Wafer fabs keep 200 mm wafers in sealed SMIF pods, so that only the small space round the wafers has to be clean. Process tools built for open cassettes need a loader in front of them. An operator sets a pod on it. The loader unlocks and opens the pod, counts the wafers, reseats any that stand out, and sets the cassette in the tool's load lock. Later it brings the cassette back.

The wafers must stay in filtered air throughout. A power cut must not drop a load, and nobody may get feet or hands under moving parts. Service staff undock the loader by hand to reach the tool. It is a premium product: reliability and cleanliness come before cost, but the volume is small.

| Item | Target or limit |
|---|---|
| Volume | 300 a year |
| Pod port | SEMI E19.4, 200 mm; seat 900 mm above the floor |
| Cassette | SEMI E1, 25 wafers, 3.2 kg full; top flanges 229 mm across, 4 mm thick, undersides 199 mm above its foot |
| Cassette's foot | 909 mm above the floor, on the port and in the tool |
| Tool's seat | centre 277 mm behind the docking plane |
| Tool's docking points | two sockets for 12 mm pins, 374 mm apart, 1,318 mm up; one headed stud with an 8 mm neck between them, 39 mm lower |
| Size, docking parts included, with nothing reaching into the tool | 550 mm wide, 600 mm deep, 1,850 mm high in any position |
| Mass | 90 kg at most |
| Load cycle | 60 s at most |
| Repeatability of placement | 0.25 mm |
| Supply | 230 V, 2 A at most |
| Host | RS-232 and SEMI E23 handshake, with emergency stop loop |
| Room | cleanroom, 18 to 28 °C; wiped with alcohol |

---

**1. What the brief fixes**

The cassette starts and ends at the same height, 909 mm. Only the pod has to come away from it. The worst arm load is the full cassette over the tool's seat: 3.2 kg × 9.81 = 31 N. The worst lift load is everything that moves with the port. I estimate 19 kg, plus 2 kg of pod shell, or about 206 N.

**2. Raise the pod, leave the cassette**

The usual choice is to lower the pod's door with the cassette on it. To get the cassette and a gripper out under the port plate, it would have to sink about 350 mm, and the arm would have to lift it back. Instead, the port door stands fixed on a beam from the frame, and the port plate rises round it with the pod's shell.

- The plate carries an enclosure with a fan and filter, so the cassette is surrounded by filtered air as the shell leaves it.
- With the cassette carried 15 mm up, the gripper's top is at 1,196 mm. The rear latch bracket, in its path, hangs at 845 mm with the plate down. A stroke of 360 mm puts it at 1,205 mm, 9 mm clear.
- A shield on the plate closes the frame's opening while the port is down.

**3. A swinging arm for 586 mm of travel**

A straight slide would need rails reaching into the tool, or a telescope above the wafers. A 390 mm arm on a shoulder 74 mm in front of the posts' rear face covers both seats, from +38° to −63°. The arm's lift and the wrist move with it and keep the cassette level. The lift has 320 mm of stroke and uses up to 297 mm.

- **Shoulder:** the cassette hangs 381 mm behind the pivot, so 31.4 N × 0.381 m = 12 N m. The drive is rated at 24 N m, which leaves 12 N m for the arm and gripper. A 100:1 strain wave reducer with crossed rollers serves for its low backlash.
- **Wrist:** the cassette's centre is 34 mm from the axis, so it asks 31.4 × 0.034 = 1.1 N m of a 3 N m motor. The motor sits at the shoulder end and drives by a toothed belt inside the arm. At the wrist, its 0.44 kg would add 1.5 N m to the shoulder.
- **Arm:** a milled 6061 plate and shell, dowelled together, enclose the belt. The belt goes on slack; an idler tensions it from outside once the arm is shut.

**4. Two lifts on one rail**

Both carriages share a size 15 rail on the outer face of a 10 mm spine, away from the wafers. Each has a 12 × 4 ball screw and a 60 W servo with a 16:30 belt.

- Thrust: 0.19 N m × 30/16 × 2π / 0.004 m × 0.9 ≈ 500 N, taken as 480 N.
- Elevator: 360 mm at 57.2 mm/s takes 6.3 s.
- Ball screws run back under load, so both lift motors have power-off brakes. So do shoulder and wrist.

The enclosure hangs from a 12 mm tongue through the spine. Its weight twists the tongue with about 186 N × 0.176 m = 33 N m, which lets the plate's front edge sag a little. The plate is therefore set flush with the door under its own weight. Only then are tongue and gusset reamed together and dowelled.

**5. Holding the pod and the cassette**

- Two stainless hooks reach 5 mm over the pod's rim. Their pivots lie under the rim, so a pull on the pod draws them shut.
- The PEEK jaw pads carry the flanges on ledges. Open, they stand 236 mm apart; gripping, 221 mm, which puts 4 mm of ledge under each flange.
- An 18° wedge above each ledge clamps the flange. A rigid screw drive would make the force depend on flange size, so each nut runs on 2.5 mm against two springs: 2 × (6.6 N + 1.2 N/mm × 2.5 mm) = 19 N per jaw. The lead screw locks itself without power.
- Pads, slides and wafer seater are dissipative PEEK, so charge drains off.
- A beam under the plate finds wafers that stand out, the seater pushes them back, and a laser counts them.

**6. Clean air and safe edges**

Air passes the prefilter, fan and ULPA filter, then rises past the wafers. At an estimated 60 m³/h through the 122 × 252 mm outlet, it leaves at 0.54 m/s. Some is meant to flow through the lift slots into the tower and out by 18 low holes, taking the drives' dust with it.

A 5 mm polycarbonate guard runs round the enclosure's foot up to 647 mm. The raised enclosure's bottom edge is at 483 mm, so it never leaves the guard. Under the keypad, 26 mm stays open when the port is down, enough for a finger.

**7. Docking by one lever**

Two pins locate the loader and a rest pad squares it. A 70° lever slides a keyhole bolt across the tool's stud, and a 10° ramp draws the loader home. A keeper takes the pull into the bar, and a sensor sees the shot bolt.

Undocked, 77 kg stand on feet only 366 mm apart from front to rear, and would tip when pulled at the top. The base needs castors on a wider stance, and the pull it bears has to be worked out.

**8. Processes for 300 a year**

| Family | Material and process | Reason and effect on shape |
|---|---|---|
| Base | A356, sand cast, milled | A solid block of its outside size would weigh about 43 kg. Walls of about 7 mm, 1.5° draft, ribs underneath |
| Frame, lifts, port, arm | 6061, sawn or milled, anodised | No tooling; rounded inside corners, few set-ups |
| Front posts, stiles | 6063 extrusions | One section carries the panel grooves along its length |
| Covers, panels | 304 or 5052 sheet, laser cut, bent | Flat blanks and plain bends |
| Pod guides, fascia, keypad housing | acetal, milled | Too few for moulds |
| Panes, guard | polycarbonate, milled, as it chars under the laser; guard dried, then bent hot | See-through; inside corners of 3 mm or more for the cutter |

**Bought parts:** rail and carriages, ball screws and supports, motors, reducer, belts, pulleys, bearings, fan, filter, 200 W supply, sensors, switches, tag reader, connectors.

**Order of assembly**

1. Feet, spine and right post on the base; then rear post, sill and header.
2. Rail, shelf, both lifts, motors and belts.
3. Shoulder, arm, then the gripper, built aside.
4. Door beam, and port door with its key drive.
5. Supply, electronics bay, connector panel, arm board's lid, apron.
6. Enclosure, built aside, lowered over the door; tongue fitted, plate set flush, joint reamed and dowelled.
7. Shield, fixed pane, top bar, docking bar.
8. Wiring is connected as its units go in; then covers and guard, teaching and test.

**Check against the brief**

| Target | Verdict |
|---|---|
| 300 a year | Met in principle: light tooling only, such as a casting pattern and extrusion dies; cost not worked out |
| Pod port, 900 mm | Height met: plate and door both at 900 mm; flushness to be tested. Pins, keys and rim have to be checked against SEMI E19.4 |
| Cassette and its heights | Met by geometry: foot at 909 mm on both seats, ledges 256 − 57 = 199 mm above it. The torque of arm and gripper on shoulder and wrist has to be added up, then tested |
| Tool's seat, 277 mm | Met: 307 mm behind the posts − 30 mm to the docking plane = 277 mm, at −63° of a −68° range |
| Docking points | Met: 12 mm pins 374 mm apart, 8.2 mm keyhole |
| Undocking by hand | Missed: on its feet the loader would tip when pulled at the top. Castors, stance and pull have to be worked out |
| Width 550 mm | Met as modelled: 493 mm with the lever in mid-swing. The castors must stay within the 550 mm |
| Depth 600 mm | Met as modelled: 535 mm over pins and keys. The castors may add 65 mm at most |
| Height 1,850 mm | Met: 1,578 mm at rest, 1,762 mm over the slot cover with the port raised |
| Mass 90 kg | 77 kg by estimate, without castors, wider base, screw brakes, wrist catch, edges and slot covers; to be added up with them |
| Cycle 60 s | To be tested |
| Unlocking, counting, reseating | Key drive, laser and seater are in the model; to be tested with pods and wafers |
| Reliability | Not shown: the buyer has to be asked for the loads a day, then the life of belts, screws and rolling cables worked out |
| Placement 0.25 mm | To be tested; backlash in the wrist's planetary gear is the main doubt. The foot hangs 256 mm under the wrist, where 0.25 mm is only 0.06°; the play left under load has to be worked out, and a tighter gear chosen if it is more |
| 230 V, 2 A | To be tested: 200 W / (0.85 × 230 V) = 1.0 A at a power factor near one, but about 2 A if the supply has no power factor correction, so one that has it must be specified |
| Host and stop loop | Provided; to be tested |
| Filtered air, 18 to 28 °C | To be tested |
| Wiping with alcohol | To be tested: acrylic can craze under alcohol, above all at laser-cut edges and hot bends. Panes and guard are therefore polycarbonate, which scratches sooner |
| Power cut | Four brakes and self-locking jaws; to be tested |
| Feet and hands | Feet: kept out by the guard. Hands: missed; see below |

**Trade-offs and open risks**

- The shield passes the top bar, and the plate closes on the door, without safety edges. Behind the shield, the spine's slot for the arm is open, and so is the elevator's slot below the raised tongue. The controller limits the elevator's thrust by sensing current. That alone won't spare a hand: shield, plate and keypad need pressure-sensitive edges that cut the drives' power, and the slots need covers that travel with the carriages, the arm's rolling up, since a stiff one would hit the fixed pane. Room for the plate's edge above the gripper has to be worked out, then stopping distance and the tower's air tested.
- The lifts can meet on their shared rail. Only the controller keeps the arm stowed until the elevator is up. It also moves the arm's lift and shoulder together, or the arm would meet the fixed pane or the sill. An interlock outside its software must cut the drives before anything meets. The position sensors fitted see only ends of the lifts' travel and the upright arm, so it needs sensors of its own for both lifts' heights and the arm's angle.
- Each lift's brake is on the motor side of its belt, so a broken belt would let that lift sink. A broken wrist belt would likewise let the gripper swing. Each lift's ball screw needs its own brake, set off when the screw no longer follows its motor; room for it has to be worked out. The wrist's shaft needs a catch that does the same.

The model that follows still lacks the castors and wider base, pressure-sensitive edges, slot covers, screw brakes, wrist catch and interlock. All must be in it before release.

design.py (build123d, millimetres) builds the pieces and their assembly, and ends with product, the parts list, where each made piece names the folder of its shop programs. Its other words: bodies: what moves as one, the first standing still; joins: how the copies of a body hold; joints: a tree, each at 0 in the pose drawn; stops: copies that meet at the end of a range; loops: pins that close a linkage; couples: gears, screws, belts and cables; followers: pushed along until they touch; springs: their two ends; order: each copy with the way it comes from, and how far; show: about six seconds of the product at work; along: threaded on before the wire is fixed; carries: the load of its use; yearly: how many are made in a year; spec: the ratings, loads, sizes and flows of such a product; drives: what moves each axis; tools: tool points with their payload; unit: two parts of one bought reducer or screw; harnesses: wires and cables with their ends, holds and runs, cut to length; tolerances: datums, sizes and fits that matter, by piece. Part 1 of 7:

FILE: design.py
"""200 mm SMIF pod loader: a tower with two lifts, a rising enclosure round a fixed port door, and a swing arm with a cassette gripper."""

import math
from functools import cache
from typing import NamedTuple

from build123d import *

# Datum of frame and enclosure: x = 0 the posts' rear face, y = 0 the tower's outer face, z = 0 the floor.
# Pieces of the lifts, port, arm and gripper are built about their own axes. A pair of numbers is a span.

# ---------------------------------------------------------------- sizes
HEIGHT = 1578
SEAT_Z = 900
THREAD_LEAD_IN, LEAD_IN = 0.7, 0.5
PRESS, PRESS_PLASTIC = 0.02, 0.08  # interference of press fits in metal and in plastics
DOWEL_PLAY = 2  # of a second dowel along its slot
TAPE_T = 1  # the foam tape on which the panes float

# Base
BASE_D, BASE_Y, BASE_Z = 487, (18, 398), (4, 80)
PAD_Z, PAD_T, BASE_WALL, DRAFT = 55, 10, 7, 1.5
RAMP_X, NOSE_R, WING_D, OUTRIGGER_D, BEAD_Z = (120, 186), 40, 400, 170, 23
HAND_SLOT_X, HAND_SLOT, HAND_SLOT_PITCH, HAND_SLOT_EDGE = 448, (92, 20), 128, 3
NOSE_RELIEF, NOSE_RELIEF_ANGLE = 5, 30
FEET, FOOT_BOSS_Z, FOOT_THREAD = [(32, 30), (32, 384), (398, 86), (398, 364)], 16, 30
FOOT_FLATS, FOOT_FLATS_Z, FOOT_STUD, FOOT_NUT_H = 16, (3, 8), 32, 5
SPANNER_WAYS = [((-25, 70), (-14, 20)), ((-25, 70), (400, 445)), ((410, 510), (46, 126)), ((410, 510), (300, 380))]  # under the rim to each foot and its lock nut
CAST_FILLET, SPINE_DOWELS_X = 4, (62, 118)

# Frame
TOWER_D, TOWER_W, SKIN = 166, 63, 1.5
SPINE_D, SPINE_Y = 162, (51.5, 61.5)
POST_D = 16
RIGHT_D, RIGHT_Y = 63, (407, 432)
CAP_Z = (1556, 1573)
CAP_RELIEF_X = (75, 150)  # the cap lies flush with the spine where the slot cover passes
TOWER_VENT_D, TOWER_VENTS = 10, [(15 + 13 * i, 420 + 13 * k) for i in range(3) for k in range(6)]  # clean air enters the tower by the lift slots and leaves here
HEADER_T, HEADER_Z = 12, (1468, 1565)
SILL_T, SILL_Z = 20, (735, 850)
PANE_T, PANE_X, PANE_Z, PANE_GROOVE = 3, 56, 1255, 3
SHELF_Z, BOX_D = (401, 409), 238
SPINE_MID, RIGHT_MID = sum(SPINE_Y) / 2, sum(RIGHT_Y) / 2
UPRIGHTS = (SPINE_MID, RIGHT_MID)
APRON_X, APRON_Z, BOX_FLOOR_Y = 112, (411, 692), (4.5, 17, 58.5)
BOX_STEP_X = (159, 178)
REAR_T, BAY_DOOR_Z, REAR_PANEL_Z = 2, (57, 408), (409, 735)
HANDLE_D, HANDLE_Y, HANDLE_Z, HANDLE_OUT, HANDLE_R = 10, 31.5, (1412, 1532), 38, 15
HANDLE_TAP, HANDLE_DRILL = 10, 13
FERRULE_D, FERRULE_T = 14, 3
COVER_EDGE, COVER_SCREW_X, COVER_CORNER = 1.5, 10, 6
TOWER_NOTCHES_Z, TOWER_NOTCH_LEAD, BOX_NOTCHES_Z, BOX_NOTCH_LEAD = (552, 936, 1320), 8, (156, 349), 5

# Docking latch
DOCK_T, DOCK_Y, DOCK_Z = 14, (4, 432), (1230, 1331)
DOCK_PINS, DOCK_REST = [(14, 1318), (388, 1318)], (388, 1241)
DOCK_PIN = [(6.5, 0), (6.5, 16), (5, 17), (5, 20), (6, 21), (6, 26), (4.5, 28)]  # radius, height
DOCK_REST_D, DOCK_REST_L, DOCK_TAP, DOCK_DRILL = 16, 16, 10.5, 13.5
LEVER_D, LEVER_ROOT, LEVER_SHOULDER, LEVER_SEAT_D = 6, 4.5, 13.5, 5.5
HUB_AT, HUB_D, HUB_T, HUB_SEAT = (22, 1286), 26, 13, 11.4
LEVER_ANGLE, LEVER_LEAN, LEVER_L, LEVER_SWING = 41, 6, 64, 70
SIGHT_SLOT_Y, DOCK_HOLES, DOCK_SENSOR_AT = 147, [(188, 1262), (240, 1262)], (-4.3, 253, 1280)
DOCK_RECESS_Y, DOCK_RECESS_Z, DOCK_RECESS_T = (206, 247), (1254, 1290), 1
DOCK_LEAD_Y, DOCK_LEAD_Z = 12, 1305
CRANK_R, CRANK_PIN_IN, HUB_BORE, HUB_RECESS = 9, 7, 8, 17
BOLT_T, BOLT_Z, BOLT_GUIDES, BOLT_GUIDE_STUD, STUD_Y = 3, 1279, (116, 179), 15, 226
BOLT_X, BOLT_END, KEYHOLE, KEEPER = (0.1 - DOCK_T, BOLT_T + 0.1 - DOCK_T), STUD_Y + 33, (8.2, 14), (28, 48)
DRAW_IN, DRAW_ANGLE, RAMP_CREST, RELIEF_END = 1.5, 10, STUD_Y - 3, STUD_Y + 20  # the relief at the ramp's foot runs on past the keyhole's wide end
RAMP_RUN = DRAW_IN / math.tan(math.radians(DRAW_ANGLE))
CRANK_Y = CRANK_R * math.sin(math.radians(LEVER_SWING / 2))
CRANK_Z = -CRANK_R * math.cos(math.radians(LEVER_SWING / 2))
BOLT_TRAVEL = 2 * CRANK_Y

# Lifts
ELEVATOR_STROKE, ARM_STROKE = 360, 320
RAIL_X, RAIL_Z, RAIL_PITCH, RAIL_H, BLOCK_HOLES = 35, (540, 1400), 60, 28, 26
ARM_BLOCKS_Z, ELEVATOR_BLOCKS_Z = (582, 735), (931, 999)
CARRIAGE_X, CARRIAGE_Y, LUG_Y = (18, 126), (13.5, 50), 11.5
ARM_CARRIAGE_Z, ELEVATOR_CARRIAGE_Z = (550, 767), (900, 1030)
SCREW_AT, SCREW_LEAD, SCREW_SHOULDER = (142, 28), 4, 30
ARM_THREAD, ELEVATOR_THREAD = 489, 534
SCREW_END, LIFT_MOTOR_SHAFT = (8, 7), (5, 4.5)  # diameter, and thickness at the flat
SUPPORT_BLOCK_W, SUPPORT_BLOCK_Z, SUPPORT_ROWS_Z, SUPPORT_COLUMNS = 42, (11, 61), (35, 55), 26
ARM_LUG_Z, ELEVATOR_LUG_Z, LUG_RELIEF, NUT_D, NUT_SEAT = (565, 600), (960, ELEVATOR_CARRIAGE_Z[1]), 13, 24, 31
STEADY_Z, STEADY_BORE, STEADY_SPRING_L, BUMPER_T, STOP_D, STOP_X = (925, 955), 22, 10, 5, 16, 108
RAIL_DOWELS_Z = (580, 1000, 1360)
FLAG_T, FLAG_L, FLAG_W, FLAG_AT, HOME_FLAG_AT = 1, 18, 14, (92, 38), (115, 77)
SENSOR_SLOT_DEPTH = 9
DRIVE_PLATE_Z = (1516, 1524)
LIFT_TEETH, LIFT_PITCH, LIFT_CENTRES, PULLEY_DROP = (16, 30), 3, 77.7, 7.5
TONGUE_X, TONGUE_END = (114, 126), 95
TONGUE_DOWELS_Z, GUSSET_DOWELS_Y, GUSSET_DOWELS_Z, DOWEL_DEPTH = (924, 998), 79, (915, 1008), 8
BLOCK_TOP = SPINE_Y[0] - RAIL_H

# Arm
SHOULDER_X, SHOULDER_Z, ARM_L = 74, 705, 390
SHOULDER_R, WRIST_R = 36, 30
ARM_PLATE_Y, ARM_SHELL_Y, WRIST_BOSS_Y = (99, 108), (108, 124), 129
GEAR_HEAD_Y, NECK_W, NECK_Z, FLANGE_Y = (3, 43), 34, (-35, 56), (64, 70)
REDUCER_D, REDUCER_Y = 70, (70, 98)
NECK_FLANGE_D, REDUCER_PILOT, WRIST_BEARINGS_D = 75, 30, (19, 21)
SHOULDER_PILOT_D, SHOULDER_PILOT_L = 20, 11
WRIST_SHAFT_D, WRIST_SHAFT_FLAT = 12, 11
BELT_ROOM, BELT_FLOOR, WRIST_TEETH, WRIST_PITCH = 45, 121, 24, 5
INNER_BEARING_Y, OUTER_BEARING_Y = (102.5, 107.5), (121, 126)
ARM_FLOOR, WRIST_MOTOR_Z = 102, 0.5  # the motor stands so much nearer the wrist that the belt goes on slack
WRIST_TIE_AT, CABLE_LEAN = (22.5, 364), 20  # the gripper's cable is held beside the sweep of the open jaw
CABLE_SLOT, CABLE_SLOT_AT = (24, 5), 24  # its slot, and how far this lies before the tie
PULLEY_Y, WRIST_BELT_Y, WRIST_BELT_T = (ARM_SHELL_Y[0] + 0.5, BELT_FLOOR - 0.5), (ARM_SHELL_Y[0] + 1.5, BELT_FLOOR - 1.5), 1
PULLEY_FLANGE_D, PULLEY_FLANGE_T = 42, 0.7
WRIST_PRELOAD_T, WRIST_CLAMP_GAP = 1, 0.3  # the wave washer as fitted, and how far the shaft's steps stay behind the stack
IDLER_AT, IDLER_D, IDLER_TRAVEL, IDLER_FOOT_D, IDLER_BEARING = (-14.5, 290), 19, 9, 12, (6, 13, 5)
ARM_DOWELS, ARM_DOWEL_DEPTH = [(29, 45), (-26.5, 362)], 6

# Gripper, as stowed: its top face looks along +x
GRIPPER_HALF, GRIPPER_Z, GRIPPER_X, GRIPPER_TOP = 95, (-28, 86), (-26, 12), 16
GRIPPER_ROOM = 89
WRIST_BLOCK_Y = (-120, -99)
JAW_STROKE, JAW_X, JAW_T, JAW_Z = 10, (-25, -14), 2, 13
PAD_Y, PAD_W, PAD_END, GRIP_Z = (108, 121), 18, -62, 34
CASSETTE_FLANGES, FLANGE_T, LEDGE_X, WEDGE_ANGLE, WEDGE_LEAD = 229, 4, -57, 18, 1.5
JAW_GRIP, NUT_GIVE = 2.5, 4.5  # the jaws meet the flanges so far before their stops; each nut then runs on against two springs, 19 N together
GRIP_NUT_D, GRIP_NUT_L, GRIP_NUT_FLANGE, GRIP_NUT_FLANGE_T = 10, 8, (28, 12), 3
GRIP_SPRING_D, GRIP_SPRING_WIRE, GRIP_SPRING_L, NUT_GUIDE_D, NUT_GUIDE_PITCH = 7, 0.7, 13, 5, 20
JAW_SWITCH_Y, JAW_SWITCH_Z = 38.75, -13
CAM_KNEE = 32.5  # the switch is pressed wherever a flange can stop the jaw
CASSETTE_SENSOR_AT = (-20, -45)
CAM_T, CAM_SET, CAM_X, GRIP_WALL_Y, GRIP_PILOT = 0.8, 3, (2, 11), (16, 21), 22
SLIDE_Y, GUIDE_RODS, LEAD_SCREW_AT = (59, 79), [(-10, 29), (-10, 65)], (-8, 47)

# Port, SEMI E19.4 for 200 mm pods
PORT_X, PORT_Y = 279, 259
POD, POD_R, OPENING, DOOR_GAP, DOOR_T = (284, 293), 25, (254, 262), 1.5, 12
POD_PINS, KEY_R, POD_SENSOR_AT = [(-107, 0), (111, -100), (111, 100)], 12.7, (28, -24)
POD_PIN_SHANK, POD_PIN_HEAD = [(1.6, -9), (2 + PRESS / 2, -8), (2 + PRESS / 2, 0)], [(3, 0), (3, 4), (1.4, 7.5)]  # radius, height
GUIDE_H, GUIDE_HALF, GUIDE_GAP, GUIDE_LEAD, GUIDE_SLOPE = 30, 149, 22, 12, 24
FASCIA_X, FASCIA_LAMPS = (119, 188), [(171, -115 + 12.7 * k) for k in range(4)]
READER_X, READER_W = (157, 186), 68
SLEEVE_D, OPTIC_H = 6, 10
PROTRUSION_X, PROTRUSION_Y, PROTRUSION_DROP = 172, (80, 411), 45  # the beam comes down ahead of all that hangs under the plate's rear edge
LATCH_X, LATCH_Z, LATCH_T, LATCH_SWING = -139, -32, 6, 10  # the pivot lies under the rim that the hook holds
POD_RIM_H, HOOK_PLAY, HOOK_OVER, HOOK_NOTCH = 9, (1, 0.5), 5, (10, 20)  # play beside and above the rim
SEATER_AT, SEATER_L, SEATER_PARK, SEATER_SWING = (-132, 150, -43), 135, -8, 20  # the motor hangs by the side panel, clear of the open jaw
SEATER_R, SEATER_STOP_AT, LASER_AT = (7, 5), 17, (-138, 34)
SEATER_POST = ((-29, -11), (-10, 1))
BEAM_T, KEY_MOTOR_Z, DOOR_DOWELS_X = 20, -22, (-76, 100)
KEY_CAM, KEY_DISC = (10, 5), (17, 12, 17)  # radius and levels
SWITCH_PRESS = 0.6  # how far a cam presses an end switch
KEY_FLAT = KEY_CAM[0] - SWITCH_PRESS - 0.1
CASSETTE_Z, GRIP_HEIGHT, REACH, CARRY_LIFT = 909, 256, 307, 15

# Enclosure
CASE_X, CASE_Y, CASE_Z = (116, 476), (71, 425), (123, 894)
PLATE_T, PANEL_T, PANEL_IN, GROOVE_W, GROOVE_D = 18, 1.2, 3, 1.6, 4.5
CORNER_X, CORNER_W, STILE_X = 419, 27, 134
POST_BOSS_X, POST_TIE_W, POST_TIE_LEG = CASE_X[1] - 14, 9, 18
FRONT_BOTTOM, WINDOW_W, WINDOW_Z = 134, 272, (344, 829)
GUSSET_X, GUSSET_TOP, GUSSET_FOOT = (138, 259), 1016, 17
SHIELD_X, SHIELD_Y, SHIELD_TOP, SHIELD_BACK = (126, 129), (69, 430), 1303, 68
SHIELD_T, STRIP_T = SHIELD_X[1] - SHIELD_X[0], 2
SHIELD_WINDOW_Y, SHIELD_WINDOW_Z = (96, 396), (929, 1290)
SHIELD_POST_X, SHIELD_POST_Y, SHIELD_POST_FOOT, SHIELD_TAIL_Z = (94, TONGUE_X[0]), (66, 81), 955, 690
SLOT_COVER_X, SLOT_COVER_Z, SLOT_COVER_T = (SHIELD_POST_X[0], 134), (ELEVATOR_CARRIAGE_Z[1] + 1, 1402), 2
STILE_SCREW_X, STRIP_FRONT = 123, STILE_X - 4
KEYPAD_T, KEYPAD_Y, KEYPAD_Z = 14, (399, 425), (632, 873)
KEYPAD_LEAD_D, KEYPAD_LEAD_Z = 14, 660  # passes a JST GH 9 plug
KEYS_Z, KEY_LAMPS_Z = (821, 784, 747, 714, 699), (840, 803, 766)
DECK_X, DECK_Z = (120, 466), (332, 336)
DECK_T = DECK_Z[1] - DECK_Z[0]
OUTLET_X, OUTLET_W, GRILLE_T, GRILLE_PITCH = (331, 453), 252, 0.8, 10
FILTER_X, FILTER_W, FILTER_H, FILTER_BAR_T = (322, 461), 270, 50, 6
PLENUM_X, PLENUM_W, PLENUM_FLOOR, FAN_X, FAN_INLET_R, PREFILTER_T = (124, 464), 300, 249, 222, 68, 10
PLENUM_FLANGE, PLENUM_RELIEF, GASKET_T, GASKET_SQUEEZED = 13, 2 * SKIN + 0.2, 3, 2
PLENUM_TOP = DECK_Z[0] - GASKET_SQUEEZED
CASE_MID, KEYPAD_MID, PLATE_UNDER = sum(CASE_Y) / 2, sum(KEYPAD_Y) / 2, SEAT_Z - PLATE_T
FRONT_IN = CASE_X[1] - PANEL_IN
SIDES_IN = (CASE_Y[0] + PANEL_IN, CASE_Y[1] - PANEL_IN)

# Guard
GUARD_T, GUARD_FRONT, GUARD_Y, GUARD_Z = 5, 488, (56, 437), (87, 647)
BRACKET_T, BRACKET_H, BRACKET_LEGS = 3, 28, (52, 44)

# Electrics
BAY_D, BAY_TOP, STANDOFF_H, BOARD_T = 108, 410, 8, 1.6
DRIVE_BOARD, CONTROLLER_BOARD, PORT_BOARD, ARM_BOARD = (220, 130), (160, 90), (220, 48), (60, 130)
KEYPAD_BOARD_Z, LAMP_BOARD_AT, LEG_PITCH, KEY_DEPTH, LAMP_DEPTH = (684, 850), (171, -96), 2.54, 6, 7
SPACER_H, ARM_BOARD_Z = 3, 100
ARM_LID_W, ARM_LID_SPAN, ARM_LID_STEP, ARM_LID_TOPS, ARM_LID_T = 64, (-74, 104), -14, (14.5, 9), 1.5  # low where the cassette passes
SUPPLY_AT, SOCKET_Y = (88, 215), 26
PARALLEL_Z, FUSE_Z, SERIAL_Z, INLET_Z = 368, 322, (293, 258, 223), 120

# Cable ways
SERVO_SOCKET_R, SERVO_MOUTH, SHOULDER_MOUTH = 23, 24, -112
MOUNT_H, TIE_BRACKET_T, TIE_BRACKET_Y, TIE_PITCH, LANES_X = 4, 1, 10, 138, (25, 34, 43)
TIE_BRACKETS_Z, ARM_LOOP_Z, PORT_LOOP_Z = [465 + TIE_PITCH * k for k in range(6)], 720, 976  # the fourth and sixth hold the rolling loops near half stroke
SPINE_WINDOW, SHELF_WINDOW = ((22, 58), (328, 384)), ((19, 41), (3.5, 38))
CHANNEL_X, PORT_CHANNEL_X, CHANNEL_Y, BUS_X = (100, 118), (95, 113), 17, 64
TROUGH_T, TROUGH_W, TROUGH_H, TROUGH_Z, TIE_BASE_W = 1, 16, 14, (14, 177), 12.5
ARM_LEAD_Z, ARM_LEAD_HOLE, WRIST_MARK_R = 186, (-13, 88), 14
SENSOR_HOLE_D, LEAD_HOLE_D, READER_LEAD_X, GRIP_SOCKET = 14, 16, 169, (0, -22, -9)
PLATE_LEAD_HOLES = [(LAMP_BOARD_AT[0] - 6, LAMP_BOARD_AT[1]), (READER_LEAD_X + 2, 0)]  # under lamps and reader

# ---------------------------------------------------------------- places
X, Y, Z = Vector(1, 0, 0), Vector(0, 1, 0), Vector(0, 0, 1)
CUT = Mode.SUBTRACT
HERE = Location()


def facing(point, way):
    """A place at the point whose z axis looks that way."""
    return Location(Plane(origin=point, x_dir=Y if abs(way.X) > 0.5 else X, z_dir=way))


def about(middle, width):
    return middle - width / 2, middle + width / 2


def square(a, b=None):
    return [(i * a / 2, j * (b or a) / 2) for i in (-1, 1) for j in (-1, 1)]


def circle(d, count, start=0):
    angles = [math.radians(start + 360 * k / count) for k in range(count)]
    return [(d / 2 * math.cos(a), d / 2 * math.sin(a)) for a in angles]


LIFTS = [Pos(*SCREW_AT, SHELF_Z[1]), Pos(*SCREW_AT, DRIVE_PLATE_Z[0]) * Rot(180, 0, 0)]  # arm lift, elevator
LIFT_MOTORS = [lift * Pos(-LIFT_CENTRES, 0, 0) for lift in LIFTS]
SUPPORT_BLOCKS = [LIFTS[0], LIFTS[1] * Rot(0, 0, 180)]
SUPPORT_REACH = SPINE_Y[0] - SCREW_AT[1]
SUPPORT_DOWELS = [place * facing((u, SUPPORT_REACH, sum(SUPPORT_ROWS_Z) / 2), -Y) for place in SUPPORT_BLOCKS for u in about(0, SUPPORT_COLUMNS)]
TONGUE_DOWELS = [facing((sum(TONGUE_X) / 2, CARRIAGE_Y[1], z), Y) for z in TONGUE_DOWELS_Z]
GUSSET_DOWELS = [facing((TONGUE_X[1], GUSSET_DOWELS_Y, z), X) for z in GUSSET_DOWELS_Z]
PULLEY = Pos(0, 0, -PULLEY_DROP) * Rot(180, 0, 0)
NUTS = [Pos(*SCREW_AT, ARM_LUG_Z[0]), Pos(*SCREW_AT, ELEVATOR_LUG_Z[1]) * Rot(180, 0, 0)]
SCREW_TIPS = [lift * Pos(0, 0, SCREW_SHOULDER + thread) for lift, thread in zip(LIFTS, (ARM_THREAD, ELEVATOR_THREAD))]
RAIL_BLOCKS = [facing((RAIL_X, SPINE_Y[0], z), -Y) * Rot(0, 0, turn) for zs in (ARM_BLOCKS_Z, ELEVATOR_BLOCKS_Z) for z, turn in zip(zs, (180, 0))]  # the grease nipples look outward
STOPS = [facing((STOP_X, SPINE_Y[0], z), -Y) for z in (ARM_CARRIAGE_Z[0] - STOP_D / 2, ELEVATOR_CARRIAGE_Z[1] + ELEVATOR_STROKE + STOP_D / 2)]
ARM = Pos(SHOULDER_X, 0, SHOULDER_Z)
WRIST = ARM * Pos(0, 0, ARM_L)
GRIPPER = WRIST * Pos(0, PORT_Y, 0)
JAW_MID = sum(JAW_X) / 2
FINGERS = [GRIPPER * Pos(JAW_MID, 0, 0) * Rot(0, 0, turn) for turn in (0, 180)]
PADS = [GRIPPER * Pos(0, 0, GRIP_Z) * Rot(turn, 0, 0) for turn in (0, 180)]
SLIDES = [GRIPPER * Pos(0, side * sum(SLIDE_Y) / 2, 0) for side in (1, -1)]
PORT = Pos(PORT_X, PORT_Y, SEAT_Z)
LATCHES = [PORT * Rot(0, 0, turn) * Pos(LATCH_X, 0, LATCH_Z) for turn in (0, 180)]  # rear, front
SEATER_BRACKET = PORT * Pos(*SEATER_AT)
SEATER = SEATER_BRACKET * Rot(0, 0, SEATER_PARK)
SEATER_STOP = SEATER * Rot(0, 0, SEATER_SWING) * Pos(SEATER_R[0] - (SEATER_R[0] - SEATER_R[1]) * SEATER_STOP_AT / SEATER_L + 2, -SEATER_STOP_AT, 0)
PORT_MOTORS = [*(latch * facing((0, -9, 0), Y) for latch in LATCHES), SEATER * Rot(0, 0, 90)]
KEY_MOTOR = PORT * Pos(0, 0, KEY_MOTOR_Z)
FLAGS = [Pos(*FLAG_AT, ARM_CARRIAGE_Z[0]) * Rot(0, 180, 0), Pos(*FLAG_AT, ELEVATOR_CARRIAGE_Z[1]) * Rot(0, 0, 180), Pos(*HOME_FLAG_AT, CASE_Z[0]) * Rot(180, 0, 0)]
SLOT_SENSORS = [
    facing((FLAG_AT[0], SPINE_Y[0], ARM_CARRIAGE_Z[0] - FLAG_L + 4), -Y) * Rot(0, 0, 180),  # arm lift down
    facing((FLAG_AT[0], SPINE_Y[0], ELEVATOR_CARRIAGE_Z[1] + ELEVATOR_STROKE + FLAG_L - 4), -Y),  # elevator up
    facing((HOME_FLAG_AT[0], SPINE_Y[1], CASE_Z[0] - FLAG_L + 4), Y),  # elevator down
    ARM * facing((0, ARM_PLATE_Y[0], NECK_Z[1] + FLAG_T / 2), -Y) * Rot(0, 0, 90)]  # arm upright
JAW_CAMS = [GRIPPER * Pos(sum(CAM_X) / 2, 0, 0) * Rot(0, 0, turn) for turn in (0, 180)]
JAW_SWITCHES = [GRIPPER * Location(Plane((GRIPPER_X[1], side * JAW_SWITCH_Y, JAW_SWITCH_Z), -Y, -X)) for side in (1, -1)]
KEY_SWITCHES = [KEY_MOTOR * Rot(0, 0, turn + 90) * Pos(1.5, -KEY_CAM[0] - 5.3, 4) for turn in (-45, 45)]  # locked, unlocked
LATCH_SWITCHES = [latch * Location(Plane((-10.8, -4, -15.5), Z, Y)) for latch in LATCHES]
SEATER_SWITCH = SEATER * Pos(-12, -22, 5.5) * Rot(0, 0, -90)
END_SWITCHES = [*JAW_SWITCHES, *KEY_SWITCHES, *LATCH_SWITCHES, SEATER_SWITCH]
SWITCH_CASES = [END_SWITCHES[0] * Pos(0, 0, 5.8) * Rot(0, 180, 0), *END_SWITCHES[1:]]  # the right jaw's switch is turned over, to mirror the left
PRESSED = [True, True, False, True, False, False, True]  # each end switch, as drawn
SPINE_DOWELS = [Pos(x, SPINE_MID, PAD_Z) for x in SPINE_DOWELS_X]
RAIL_DOWELS = [facing((RAIL_X - 9.5, SPINE_Y[0], z), -Y) for z in RAIL_DOWELS_Z]
DOOR_DOWELS = [PORT * Pos(x, 0, -DOOR_T) for x in DOOR_DOWELS_X]
DOCK_SENSOR = facing(DOCK_SENSOR_AT, -X)
HUB = Pos(-DOCK_T, *HUB_AT)
LEVER = Pos(-HUB_T / 2, 0, 0) * Rot(180 - LEVER_ANGLE, 0, 0) * Rot(0, -LEVER_LEAN, 0)
FAN = Pos(FAN_X, CASE_MID, DECK_Z[0])
GRILLE = Pos(sum(OUTLET_X) / 2, CASE_MID, DECK_Z[1])
INLET_RING = Pos(FAN_X, CASE_MID, PLENUM_FLOOR + SKIN)
DECK_RAILS = [Pos(0, y, DECK_Z[0]) for y in (SIDES_IN[0] + 5, SIDES_IN[1] - 5)]
POST_TIES = [Pos(POST_BOSS_X, y, DECK_Z[1]) for y in (CASE_Y[0] + 11, CASE_Y[1] - 11)]
FILTER_BARS = [Pos(x, CASE_MID, DECK_Z[0] - FILTER_H) for x in (FILTER_X[0] + 5, FILTER_X[1] - 5)]
PANEL_CLIPS = [Pos(FRONT_IN, CASE_MID, PLATE_UNDER), Pos(198, SKIN, SHELF_Z[0]) * Rot(0, 0, -90)]
GUARD_BRACKETS = [Pos(TOWER_D, GUARD_Y[0], 631), Pos(BOX_D, GUARD_Y[0], 178)]
BOARDS = {
    "Drive board": facing((BAY_D - STANDOFF_H, 200, 320), -X) * Rot(0, 0, 180),
    "Controller board": facing((BAY_D - STANDOFF_H, 170, 175), -X) * Rot(0, 0, 180),
    "Port board": facing((300, 101, PLATE_UNDER - SPACER_H), -Z),
    "Arm board": ARM * facing((0, ARM_SHELL_Y[1] + SPACER_H, ARM_BOARD_Z), Y) * Rot(0, 0, 180),
    "Keypad board": facing((CASE_X[1] + KEYPAD_T - KEY_DEPTH - BOARD_T, KEYPAD_MID, KEYPAD_BOARD_Z[0]), X),
    "Lamp board": PORT * Pos(*LAMP_BOARD_AT, GUIDE_H - LAMP_DEPTH - BOARD_T),
}
SUPPLY = facing((SUPPLY_AT[0], SPINE_Y[0], SUPPLY_AT[1]), -Y) * Rot(0, 0, -90)
INLET, FUSE, *D_SUBS = (facing((BOX_D, SOCKET_Y, z), X) for z in (INLET_Z, FUSE_Z, PARALLEL_Z, *SERIAL_Z))
WRIST_DRIVE = ARM * facing((0, ARM_SHELL_Y[1], WRIST_MOTOR_Z), -Y)
CABLE_WAY = Pos(WRIST_TIE_AT[0], 0, WRIST_TIE_AT[1]) * Rot(0, CABLE_LEAN, 0)  # in the arm
WRIST_SENSOR = WRIST * facing((0, ARM_FLOOR, -WRIST_MARK_R - 2), Y) * Rot(0, 0, 90)
IDLER = ARM * facing((IDLER_AT[0], WRIST_BELT_Y[1], IDLER_AT[1]), -Y)
IDLER_BEARINGS = [IDLER, IDLER * Pos(0, 0, IDLER_BEARING[2])]
CASSETTE_SENSOR = GRIPPER * Pos(*CASSETTE_SENSOR_AT, GRIPPER_Z[0] + 8) * Rot(0, 0, -90)
GASKET_OUTLINE, GASKET_OPENING = (DECK_X, about(CASE_MID, PLENUM_W + 2 * PLENUM_FLANGE + 1), 13), ((PLENUM_X[0] + 6, FILTER_X[1]), about(CASE_MID, PLENUM_W - 8), 3)
PLENUM_CORNERS = [Pos(sum(PLENUM_X) / 2 + u, CASE_MID + v, PLENUM_FLOOR) * Rot(0, 0, turn) for (u, v), turn in zip(square(PLENUM_X[1] - PLENUM_X[0], PLENUM_W), (0, -90, 90, 180))]
GRIP_DRIVE = GRIPPER * Pos(LEAD_SCREW_AT[0], 0, LEAD_SCREW_AT[1])
GRIP_NUTS = [GRIP_DRIVE * facing((0, side * SLIDE_Y[0], 0), Y * -side) for side in (1, -1)]  # on the slides' inner faces
NUT_GUIDES = [nut * Pos(u, 0, 0) for nut in GRIP_NUTS for u in about(0, NUT_GUIDE_PITCH)]
LASER_TURN = 90 + math.degrees(math.atan2(LASER_AT[1], -LASER_AT[0]))  # through the cassette's open side, at the wafers' axis
OPTICS = [*(facing((PROTRUSION_X, y, PLATE_UNDER - PROTRUSION_DROP), -Z) * Rot(0, 0, turn) for y, turn in zip(PROTRUSION_Y, (0, 180))),
          PORT * facing((*LASER_AT, -PLATE_T), -Z) * Rot(0, 0, LASER_TURN)]  # protrusion sensor, its reflector, wafer laser
EARTH_STUDS = [facing((200, TOWER_W - SKIN, 170), -Y), facing((185, SKIN, 150), Y)]  # connector panel, box cover
GROMMETS = [facing((40, 392, BAY_TOP), Z), facing((BAY_D, 80, 80), X)]
LOOP_TIES = [(sum(CHANNEL_X) / 2, CHANNEL_Y, ARM_LOOP_Z), (sum(PORT_CHANNEL_X) / 2, CHANNEL_Y, PORT_LOOP_Z)]  # where the rolling loops end on the carriages
TROUGHS = [Pos(*tie) for tie in LOOP_TIES]
MOUNTS = {name: place * Location(Plane(point, along, out)) for place, out, along, points in (  # tie mounts: a face, the way of the bundle, and the places of the ties
    (HERE, -Y, Z, {"supply low": (154, SPINE_Y[0], 170), "supply high": (154, SPINE_Y[0], 290), "lift": (23, SPINE_Y[0], 440)}),
    (HERE, -Y, X, {"supply": (115, SPINE_Y[0], 362), "supply window": (74, SPINE_Y[0], 362), "host": (105, SPINE_Y[0], 340)}),
    (HERE, Z, -X, {"mains": (115, 20, PAD_Z)}),
    (HERE, X, Y, {f"window {k}": (POST_D, 32, z) for k, z in enumerate((338, 350, 362), 1)}),
    (HERE, Y, Z, {"bay": (35, SPINE_Y[1], 260), "bay supply": (60, SPINE_Y[1], 285), "home 1": (55, SPINE_Y[1], 200), "home 2": (55, SPINE_Y[1], 125)}),
    (HERE, Y, X, {f"beam {k}": (x, PORT_Y + BEAM_T / 2, 832) for k, x in enumerate((265, 160, 70), 1)}),
    (HERE, X, Z, {f"head {k}": (POST_D, 7.5, z) for k, z in enumerate((1270, 1400), 1)}),
    (HERE, X, Y, {"sill": (SILL_T, 340, 790)}),
    (HERE, -Y, Z, {f"post {k}": (40, RIGHT_Y[0], z) for k, z in enumerate((700, 570, 440), 1)}),
    (HERE, -Y, Z, {"arm loop": LOOP_TIES[0], "channel": (sum(CHANNEL_X) / 2, CHANNEL_Y, 672), "channel end": (sum(CHANNEL_X) / 2, CHANNEL_Y, 564)}),
    (HERE, -Z, Y, {"shoulder loop": (BUS_X, 44, ARM_CARRIAGE_Z[0])}),
    (ARM * CABLE_WAY, Y, -Z, {"wrist loop": (0, ARM_SHELL_Y[1], 0)}),
    (GRIPPER, -Z, -Y, {"gripper": (LEAD_SCREW_AT[0], -70, GRIPPER_Z[0])}),
    (HERE, -Y, -Z, {"port loop": LOOP_TIES[1]}),
    (HERE, -Z, X, {"bus": (160, 90, PLATE_UNDER)}),
    (HERE, -Z, Y, {f"rear {k}": (120, y, PLATE_UNDER) for k, y in enumerate((150, 215, 325), 1)} | {f"front {k}": (454, y, PLATE_UNDER) for k, y in enumerate((140, 220, 365), 1)}),
    (HERE, -X, -Z, {"stile": (CASE_X[0], CASE_Y[1] - 6, 810)}),
    (HERE, -X, Z, {f"keypad {k}": (POST_BOSS_X, CASE_Y[1] - 11, z) for k, z in enumerate((835, 705), 1)}),
    (HERE, -X, Z, {f"fan {k}": (POST_BOSS_X, CASE_Y[0] + 11, z) for k, z in enumerate((810, 670, 530, 390), 1)}),
    (HERE, Z, X, {"deck 1": (410, 96, DECK_Z[1]), "deck 2": (310, 106, DECK_Z[1])}),
    (HERE, Z, -Y, {"deck 3": (FAN_X, 190, DECK_Z[1])}),
) for name, point in points.items()}
TIE_BASES = {name: Location(Plane(point, along, out)) for name, out, along, point in (  # the same on the bay's sheet, self-adhesive
    ("wall supply", -X, Y, (BAY_D - SKIN, 165, 244)),
    ("wall home", -X, Y, (BAY_D - SKIN, 135, 229)),
    ("wall door", -Y, Z, (40, RIGHT_Y[0] - SKIN, 370)),
)}

# ---------------------------------------------------------------- fastenings
CAP, BUTTON, SUNK, GRUB = "ISO4762", "ISO7380", "ISO10642", "ISO4026"
PITCH = {2: 0.4, 2.5: 0.45, 3: 0.5, 4: 0.7, 5: 0.8, 6: 1, 10: 1.5}
CLEARANCE = {2: 2.4, 2.5: 2.9, 3: 3.4, 4: 4.5, 5: 5.5, 6: 6.6}
CAP_HEAD = {2: 3.8, 2.5: 4.5, 3: 5.5, 4: 7, 5: 8.5, 6: 10}
COUNTERBORE = {2.5: 5, 3: 6, 4: 8, 5: 9.5, 6: 11}


class Screws(NamedTuple):
    """One pattern of screws. grip: from the head's seat to the tapped piece; out: the way the heads look; sink: depth of the counterbore; at: the places of the pattern."""

    kind: str
    d: float
    length: float
    grip: float
    out: Vector
    seats: list
    sink: float = 0
    at: tuple = (HERE,)


SCREWS = {
    # Frame
    "Base screw": Screws(CAP, 6, 25, PAD_T - 2, -Z, [(x, y, PAD_Z - PAD_T + 2) for y, row in zip(UPRIGHTS, ((35, 90, 145), (20, 46))) for x in row], 6),
    "Post screw": Screws(CAP, 5, 16, 4.5, Y, [(POST_D / 2, SPINE_Y[0] + 4.5, z) for z in (120, 310, 500, 690, 900, 1160, 1420)], 5.5),
    "Sill screw": Screws(CAP, 5, 25, SILL_T - 5.5, -X, [(5.5, y, z) for y in UPRIGHTS for z in (748, 772, 813, 837)], 5.5),
    "Header screw": Screws(CAP, 5, 16, HEADER_T - 5.5, -X, [(5.5, y, z) for y in UPRIGHTS for z in (1485, 1548)], 5.5),
    "Top bar screw": Screws(CAP, 4, 16, 8.5, Z, [(x, y, HEIGHT - 4.5) for x, y in ((22, RIGHT_MID), (45, RIGHT_MID), (6, 80), (6, 240))], 4.5),
    "Cap screw": Screws(CAP, 4, 12, 5.5, Y, [(x, SPINE_Y[0] + 5.5, 1564) for x in (90, 120)], 4.5),
    "Dock bar screw": Screws(CAP, 5, 20, DOCK_T - 5.5, -X, [(5.5 - DOCK_T, y, z) for y in UPRIGHTS for z in (1243, 1318)], 5.5),
    "Dock pin screw": Screws(CAP, 6, 16, DOCK_T - 6.5, X, [(-6.5, *spot) for spot in (*DOCK_PINS, DOCK_REST)], 6.5),
    "Keeper screw": Screws(CAP, 4, 10, BOLT_T, -X, [(-DOCK_T - BOLT_T, STUD_Y, z) for z in about(BOLT_Z, KEEPER[1] - 11)]),
    "Dock sensor screw": Screws(BUTTON, 3, 10, -DOCK_SENSOR_AT[0], -Z, [(0, v, DOCK_SENSOR_AT[0]) for v in (-6, 6)], 0, [DOCK_SENSOR]),
    # Lifts
    "Rail screw": Screws(CAP, 4, 16, 9.7, -Y, [(RAIL_X, SPINE_Y[0] - 9.7, z) for z in range(RAIL_Z[0] + 10, RAIL_Z[1], RAIL_PITCH)]),
    "Shelf screw": Screws(CAP, 4, 12, 5.5, Y, [(x, SPINE_Y[0] + 5.5, sum(SHELF_Z) / 2) for x in (28, 102, 142)], 4.5),
    "Drive plate screw": Screws(CAP, 4, 12, 5.5, Y, [(x, SPINE_Y[0] + 5.5, sum(DRIVE_PLATE_Z) / 2) for x in (28, 102, 142)], 4.5),
    "Steady screw": Screws(CAP, 4, 12, 5.5, Y, [(x, SPINE_Y[0] + 5.5, sum(STEADY_Z) / 2) for x in (136, 151)], 4.5),
    "Arm carriage screw": Screws(CAP, 4, 10, 5.5, Z, [(u, v, RAIL_H + 5.5) for u, v in square(BLOCK_HOLES)], 4.5, RAIL_BLOCKS[:2]),
    "Elevator carriage screw": Screws(CAP, 4, 10, 5.5, Z, [(u, v, RAIL_H + 5.5) for u, v in square(BLOCK_HOLES)], 4.5, RAIL_BLOCKS[2:]),
    "Ball nut screw": Screws(CAP, 4, 20, 10, -Z, [(u, v, -10) for u, v in circle(32, 4, 45)], 0, NUTS),
    "Support screw": Screws(CAP, 4, 20, 10, -Z, [(u, v, SUPPORT_BLOCK_Z[0] - 10) for u, v in circle(42, 4, 45)], 0, LIFTS),
    "Support block screw": Screws(CAP, 5, 16, 4.5, Y, [(u, SUPPORT_REACH + 4.5, z) for u in about(0, SUPPORT_COLUMNS) for z in SUPPORT_ROWS_Z], 5.5, SUPPORT_BLOCKS),
    "Lift motor screw": Screws(BUTTON, 3, 12, 8, -Z, [(u, v, -8) for u, v in square(31)], 0, LIFT_MOTORS),
    "Screw pulley set screw": Screws(GRUB, 3, 6, 0, X, [(9, 0, 3.75)], 0, [lift * PULLEY for lift in LIFTS]),
    "Motor pulley set screw": Screws(GRUB, 3, 4, 0, X, [(6, 0, 3.75)], 0, [motor * PULLEY for motor in LIFT_MOTORS]),
    "Stop screw": Screws(CAP, 5, 25, 18, Z, [(0, 0, 18)], 0, STOPS),
    "Tongue screw": Screws(CAP, 5, 40, 30, -Y, [(sum(TONGUE_X) / 2, CARRIAGE_Y[1] - 30, z) for z in (912, 936, 984, 1012)], 6.5),
    "Gusset screw": Screws(CAP, 6, 20, 12, X, [(GUSSET_X[0], 88, z) for z in (950, 1001)]),
    "Gusset foot screw": Screws(CAP, 5, 20, 11.5, Z, [(x, y, SEAT_Z + 11.5) for x in (165, 203, 241) for y in (88, 102)], 5.5),
    "Slot sensor screw": Screws(BUTTON, 3, 8, 2.5, Z, [(u, -6.2, 2.5) for u in (-4, 4)], 0, SLOT_SENSORS),
    "Trough screw": Screws(BUTTON, 3, 6, TROUGH_T, -Y, [(-4, -TROUGH_T, TROUGH_Z[0] + z) for z in (6, 26)], 0, TROUGHS),
    "Flag screw": Screws(BUTTON, 3, 6, FLAG_T, Z, [(u, 0, FLAG_T) for u in (5, 12)], 0, FLAGS),
    # Arm
    "Shoulder flag screw": Screws(BUTTON, 3, 6, FLAG_T, Z, [(x, 66, NECK_Z[1] + FLAG_T) for x in (-9, 9)], 0, [ARM]),
    "Neck screw": Screws(SUNK, 5, 16, 7, -Y, [(u, GEAR_HEAD_Y[1], v) for u, v in square(20, 56)], 0, [ARM]),
    "Shoulder motor screw": Screws(CAP, 3, 40, 34, -Y, [(u, GEAR_HEAD_Y[1] - 34, v) for u, v in square(32)], 6, [ARM]),
    "Reducer screw": Screws(CAP, 3, 30, 24.5, Y, [(u, REDUCER_Y[1] - 3.5, v) for u, v in circle(62, 6, 30)], 3.5, [ARM]),
    "Arm hub screw": Screws(CAP, 5, 12, 3.8, Y, [(u, ARM_PLATE_Y[0] + 3.8, v) for u, v in circle(34, 6)], 5.2, [ARM]),
    "Arm shell screw": Screws(CAP, 3, 12, 5.5, -Y, [(x, ARM_PLATE_Y[0] + 3.5, z) for x in (-26.5, 26.5) for z in (70, 160, 250, 340)], 3.5, [ARM]),
    "Wrist motor screw": Screws(SUNK, 3, 8, 3, -Y, [(u, BELT_FLOOR, WRIST_MOTOR_Z + v) for u, v in circle(28, 4, 45)], 0, [ARM]),
    "Wrist sensor screw": Screws(BUTTON, 3, 8, 3, -Z, [(0, v, -3) for v in (-6, 6)], 0, [WRIST_SENSOR]),
    "Idler screw": Screws(BUTTON, 3, 10, ARM_SHELL_Y[1] - BELT_FLOOR + 0.5, Y, [(IDLER_AT[0], ARM_SHELL_Y[1] + 0.5, IDLER_AT[1])], 0, [ARM]),
    "Wrist shaft screw": Screws(BUTTON, 4, 8, 1 + WRIST_CLAMP_GAP, -Y, [(0, INNER_BEARING_Y[0] - 1, 0)], 0, [WRIST]),
    "Wrist cross screw": Screws(CAP, 4, 12, 2.5, X, [(7.5, y, 0) for y in (145, 154)], 4.5, [WRIST]),
    # Gripper
    "Wrist block screw": Screws(CAP, 4, 25, 19.5, -Y, [(u, WRIST_BLOCK_Y[0] + 5.5, v) for u, v in square(13, 25)], 5.5, [GRIPPER]),
    "Gripper plate screw": Screws(SUNK, 3, 10, 4, X, [(GRIPPER_TOP, y, z) for z, row in ((81.5, (-90, -30, 30, 90)), (-23.5, (-90, -52, 52, 90))) for y in row], 0, [GRIPPER]),
    "Gripper lid screw": Screws(BUTTON, 3, 8, SKIN, -X, [(GRIPPER_X[0] - SKIN, y, z) for y in (-75, 75) for z in (-23.5, 81.5)], 0, [GRIPPER]),
    "Grip bridge screw": Screws(SUNK, 3, 10, 4, X, [(GRIPPER_TOP, y, 9) for y in (-42, 42)], 0, [GRIPPER]),
    "Grip motor screw": Screws(CAP, 2.5, 8, 5, Y, [(LEAD_SCREW_AT[0] + u, GRIP_WALL_Y[1], LEAD_SCREW_AT[1] + v) for u, v in square(23)], 0, [GRIPPER]),
    "Finger screw": Screws(BUTTON, 3, 8, JAW_T, -Z, [(JAW_MID, y, JAW_Z - JAW_T / 2) for y in (-5, 5)], 0, SLIDES),
    "Pad screw": Screws(BUTTON, 3, 8, JAW_T, -Y, [(JAW_MID, PAD_Y[0] - JAW_T, z) for z in (-3.5, 3.5)], 0, PADS),
    "Rod set screw": Screws(GRUB, 3, 6, -7, -X, [(x - 9, GRIPPER_ROOM + 3, z) for x, z in GUIDE_RODS], 0, [GRIPPER]),
    "Jaw cam screw": Screws(BUTTON, 3, 8, CAM_T, -Z, [(0, y, JAW_Z + JAW_T / 2 - CAM_T) for y in about(sum(SLIDE_Y) / 2, 8)], 0, JAW_CAMS),
    "Cassette sensor screw": Screws(BUTTON, 3, 16, OPTIC_H, Z, [(u, 0, OPTIC_H) for u in (-8, 8)], 0, [CASSETTE_SENSOR]),
    "Switch screw": Screws(CAP, 2, 8, 5.8, Z, [(u, 0, 5.8) for u in (-3.25, 3.25)], 0, END_SWITCHES),
    # Port
    "Rotor set screw": Screws(GRUB, 3, 6, -1.5, Y, [(0, 8.5, 9.5)], 0, [KEY_MOTOR]),
    "Port set screw": Screws(GRUB, 3, 5, -0.5, X, [(6.5, 0, 9)], 0, PORT_MOTORS),
    "Beam screw": Screws(CAP, 6, 25, SILL_T - 6.5, -X, [(6.5, PORT_Y, z) for z in (752, 790, 828)], 6.5),
    "Port door screw": Screws(CAP, 5, 40, 33, -Z, [(x, 0, -DOOR_T - 33) for x in (-92, -60, 92, 108)], 100, [PORT]),
    "Key motor screw": Screws(SUNK, 3, 8, 4, Z, [(x, y, 4) for x in (-8, 25) for y in (-9, 9)], 0, [KEY_MOTOR]),
    "Key bridge screw": Screws(CAP, 4, 16, 10, -Z, [(5, y, 0) for y in (-30, 30)], 0, [KEY_MOTOR]),
    "Latch bracket screw": Screws(CAP, 3, 12, 5, -Z, [(x, 11, -PLATE_T - LATCH_Z - 5) for x in (-10, 6)], 0, LATCHES),
    "Seater bracket screw": Screws(CAP, 3, 30, 23, -Z, [(x, sum(SEATER_POST[1]) / 2, 2) for x in about(sum(SEATER_POST[0]) / 2, 9)], 2, [SEATER_BRACKET]),
    "Port motor screw": Screws(CAP, 2.5, 6, 3, Z, [(u, v, 3) for u, v in circle(17, 4, 45)], 0, PORT_MOTORS),
    "Pod guide screw": Screws(CAP, 3, 20, 14, -Z, [(-146, y, -14) for y in (-120, -30, 30, 120)], 4, [PORT]),
    "Fascia screw": Screws(BUTTON, 4, 40, GUIDE_H, Z, [(146, y, GUIDE_H) for y in (-141, 141)], 0, [PORT]),
    "Fascia front screw": Screws(CAP, 4, 35, GUIDE_H - 5, Z, [(179, y, GUIDE_H - 5) for y in (-54, 54)], 5, [PORT]),
    "Reader screw": Screws(BUTTON, 3, 8, 4, -Z, [(READER_LEAD_X, y, GUIDE_H - 4) for y in (-22, 22)], 0, [PORT]),
    "Optic screw": Screws(BUTTON, 3, 16, OPTIC_H, Z, [(u, 0, OPTIC_H) for u in (-8, 8)], 0, OPTICS[2:]),
    "Protrusion screw": Screws(CAP, 3, 60, OPTIC_H + PROTRUSION_DROP, Z, [(u, 0, OPTIC_H) for u in (-8, 8)], 0, OPTICS[:2]),
    # Enclosure
    "Enclosure post screw": Screws(SUNK, 4, 16, 6, Z, [(STILE_SCREW_X, y, SEAT_Z) for y in about(CASE_MID, 342)]),
    "Corner post screw": Screws(SUNK, 3, 16, 6, Z, [(467, y, SEAT_Z) for apart in (342, 327) for y in about(CASE_MID, apart)]),
    "Post tie screw": Screws(BUTTON, 3, 8, SKIN, -X, [(-SKIN, 0, POST_TIE_LEG - 5)], 0, POST_TIES),
    "Post tie foot screw": Screws(BUTTON, 3, 6, SKIN, Z, [(5 - POST_TIE_LEG, 0, SKIN)], 0, POST_TIES),
    "Left panel screw": Screws(BUTTON, 4, 8, PANEL_T, -Y, [(294, SIDES_IN[0] - PANEL_T, z) for z in (887, 326)]),
    "Right panel screw": Screws(BUTTON, 4, 8, PANEL_T, Y, [(294, SIDES_IN[1] + PANEL_T, z) for z in (887, 326)]),
    "Front panel screw": Screws(BUTTON, 4, 8, PANEL_T, X, [(PANEL_T, 0, -5)], 0, PANEL_CLIPS[:1]),
    "Panel clip screw": Screws(CAP, 3, 16, 11, -Z, [(-7, y, -11) for y in (-8, 8)], 0, PANEL_CLIPS),
    "Window clip screw": Screws(BUTTON, 4, 6, PANEL_T, X, [(FRONT_IN + PANEL_T, y, 331) for y in about(CASE_MID, 150)]),

    "Deck rail screw": Screws(SUNK, 3, 25, STILE_X - CASE_X[0], -X, [(CASE_X[0], 0, -8)], 0, DECK_RAILS),
    "Deck screw": Screws(BUTTON, 3, 10, DECK_T, Z, [(x, 0, DECK_T) for x in (160, 275, 390)], 0, DECK_RAILS),
    "Fan screw": Screws(BUTTON, 4, 8, DECK_T, Z, [(u, v, DECK_T) for u, v in circle(58, 4, 45)], 0, [FAN]),
    "Inlet ring screw": Screws(BUTTON, 3, 16, SKIN + PREFILTER_T, -Z, [(u, v, -SKIN - PREFILTER_T) for u, v in circle(158, 4, 45)], 0, [INLET_RING]),
    "Filter screw": Screws(CAP, 4, 60, FILTER_H + FILTER_BAR_T, -Z, [(0, y, -FILTER_BAR_T) for y in about(0, FILTER_W + 10)], 0, FILTER_BARS),
    "Plenum screw": Screws(BUTTON, 3, 8, SKIN + GASKET_SQUEEZED, -Z, [(x, y, PLENUM_TOP - SKIN) for x in (145, 245, 345, 445) for y in about(CASE_MID, PLENUM_W + 15)]),
    "Grille screw": Screws(BUTTON, 3, 4, GRILLE_T, Z, [(u, v, GRILLE_T) for u, v in square(96, FILTER_W + 8)], 0, [GRILLE]),
    "Side strip screw": Screws(BUTTON, 4, 8, STRIP_T, Y, [(STILE_SCREW_X, CASE_Y[1] + STRIP_T, z) for z in (150, 390, 630)]),
    "Keypad screw": Screws(BUTTON, 3, 20, KEYPAD_T, X, [(CASE_X[1] + KEYPAD_T, KEYPAD_MID, z) for z in (KEYPAD_Z[0] + 7, KEYPAD_Z[1] - 7)]),
    "Shield screw": Screws(BUTTON, 3, 10, SHIELD_T, -X, [(SHIELD_X[0], PORT_Y + y, SEAT_Z + 12) for y in (-105, -45, 45, 105)]),
    "Shield post screw": Screws(BUTTON, 3, 8, SHIELD_T, X, [(SHIELD_X[1], 82, 1023)]),
    "Shield tail screw": Screws(BUTTON, 4, 16, SHIELD_T + STRIP_T, Y, [(STILE_SCREW_X, SHIELD_Y[1], z) for z in (SHIELD_TAIL_Z + 10, 865)]),
    "Shield top screw": Screws(BUTTON, 3, 10, SHIELD_T, Z, [(sum(SHIELD_POST_X) / 2, SHIELD_Y[0] + 6, SHIELD_TOP)]),
    "Post foot screw": Screws(CAP, 5, 30, SHIELD_POST_X[1] - SHIELD_POST_X[0], -X, [(SHIELD_POST_X[0], sum(SHIELD_POST_Y) / 2, z) for z in (SHIELD_POST_FOOT + 10, 1021)]),
    "Slot cover screw": Screws(SUNK, 3, 8, SLOT_COVER_T, -Y, [(sum(SHIELD_POST_X) / 2, SHIELD_POST_Y[0] - SLOT_COVER_T, z) for z in (1050, 1165, 1280)]),
    # Covers, guard and electrics
    "Tower cover screw": Screws(BUTTON, 4, 8, SKIN, -Y, [(COVER_SCREW_X, 0, z) for z in TOWER_NOTCHES_Z] + [(x, 0, 1564) for x in (61, 136)]),
    "Box cover screw": Screws(BUTTON, 4, 8, SKIN, -Y, [(COVER_SCREW_X, 0, z) for z in BOX_NOTCHES_Z] + [(198, 0, SHELF_Z[0] - 5)]),
    "Handle screw": Screws(BUTTON, 5, 12, SKIN + FERRULE_T, -X, [(TOWER_D - SKIN, HANDLE_Y, z) for z in HANDLE_Z]),
    "Connector panel screw": Screws(BUTTON, 4, 8, SKIN, Y, [(152, TOWER_W, z) for z in (100, 240, 380)]),
    "Bay door screw": Screws(BUTTON, 4, 8, REAR_T, -X, [(-REAR_T, y, z) for y in UPRIGHTS for z in (90, 240, 390)]),
    "Rear panel screw": Screws(BUTTON, 4, 8, REAR_T, -X, [(-REAR_T, y, z) for y in UPRIGHTS for z in (430, 572, 714)]),
    "Bay left screw": Screws(BUTTON, 4, 8, SKIN, Y, [(80, SPINE_Y[1] + SKIN, z) for z in (75, 235, 392)]),
    "Bay right screw": Screws(BUTTON, 4, 8, SKIN, -Y, [(40, RIGHT_Y[0] - SKIN, z) for z in (100, 235, 392)]),
    "Apron left screw": Screws(BUTTON, 4, 8, SKIN, Y, [(APRON_X - 10, SPINE_Y[1] + SKIN, z) for z in (APRON_Z[0] + 25, APRON_Z[1] - 45)]),
    "Apron right screw": Screws(BUTTON, 4, 8, SKIN, -Y, [(RIGHT_D - 8, RIGHT_Y[0] - SKIN, z) for z in (APRON_Z[0] + 60, APRON_Z[1] - 45)]),
    "Drive board screw": Screws(BUTTON, 3, 6, BOARD_T, Z, [(u, v, BOARD_T) for u in (-104, -16, 104) for v in (-59, 59)], 0, [BOARDS["Drive board"]]),
    "Controller board screw": Screws(BUTTON, 3, 6, BOARD_T, Z, [(u, v, BOARD_T) for u in (-74, 16, 74) for v in (-39, 39)], 0, [BOARDS["Controller board"]]),
    "Port board screw": Screws(BUTTON, 3, 10, BOARD_T + SPACER_H, Z, [(u, v, BOARD_T) for u in (-104, 16, 104) for v in (-19, 19)], 0, [BOARDS["Port board"]]),
    "Arm board screw": Screws(BUTTON, 3, 10, BOARD_T + SPACER_H, Z, [(u, v, BOARD_T) for u, v in square(52, 90)], 0, [BOARDS["Arm board"]]),
    "Arm lid screw": Screws(CAP, 3, 12, 6, Z, [(u, v, 6 - SPACER_H) for u in (-26.5, 26.5) for v in (ARM_LID_SPAN[0] + 4, ARM_LID_SPAN[1] - 12)], ARM_LID_TOPS[0] + SPACER_H - 6, [BOARDS["Arm board"]]),
    "Mount screw": Screws(SUNK, 3, 8, MOUNT_H, Z, [(-8, 0, MOUNT_H)], 0, list(MOUNTS.values())),
    "Tie bracket screw": Screws(BUTTON, 3, 6, TIE_BRACKET_T, X, [(POST_D + TIE_BRACKET_T, 5.5, z) for z in (-4, 4)], 0, [Pos(0, 0, z) for z in TIE_BRACKETS_Z]),
    "Earth screw": Screws(BUTTON, 4, 8, 0.5, -Y, [(x, SPINE_Y[0] - 0.5, z) for x, z in ((152, 72), (132, 72), (154, 135), (154, 117))]),
    "Supply screw": Screws(CAP, 4, 8, 5, -Z, [(u, v, -5) for u, v in square(150, 50)], 5, [SUPPLY]),
    "Guard bracket screw": Screws(CAP, 4, 8, BRACKET_T + SKIN, X, [(BRACKET_T, y, 0) for y in (-36, -18)], 0, GUARD_BRACKETS),
    "Guard left screw": Screws(BUTTON, 4, 8, GUARD_T, Y, [(x, GUARD_T, 0) for x in (16, 44)], 0, GUARD_BRACKETS),
    "Guard right screw": Screws(BUTTON, 4, 12, GUARD_T, Y, [(32, GUARD_Y[1], z) for z in (130, 370, 610)]),
}


def seats(name):
    """Where each screw of a pattern sits in the machine."""
    row = SCREWS[name]
    return [place * facing(seat, row.out) for place in row.at for seat in row.seats]
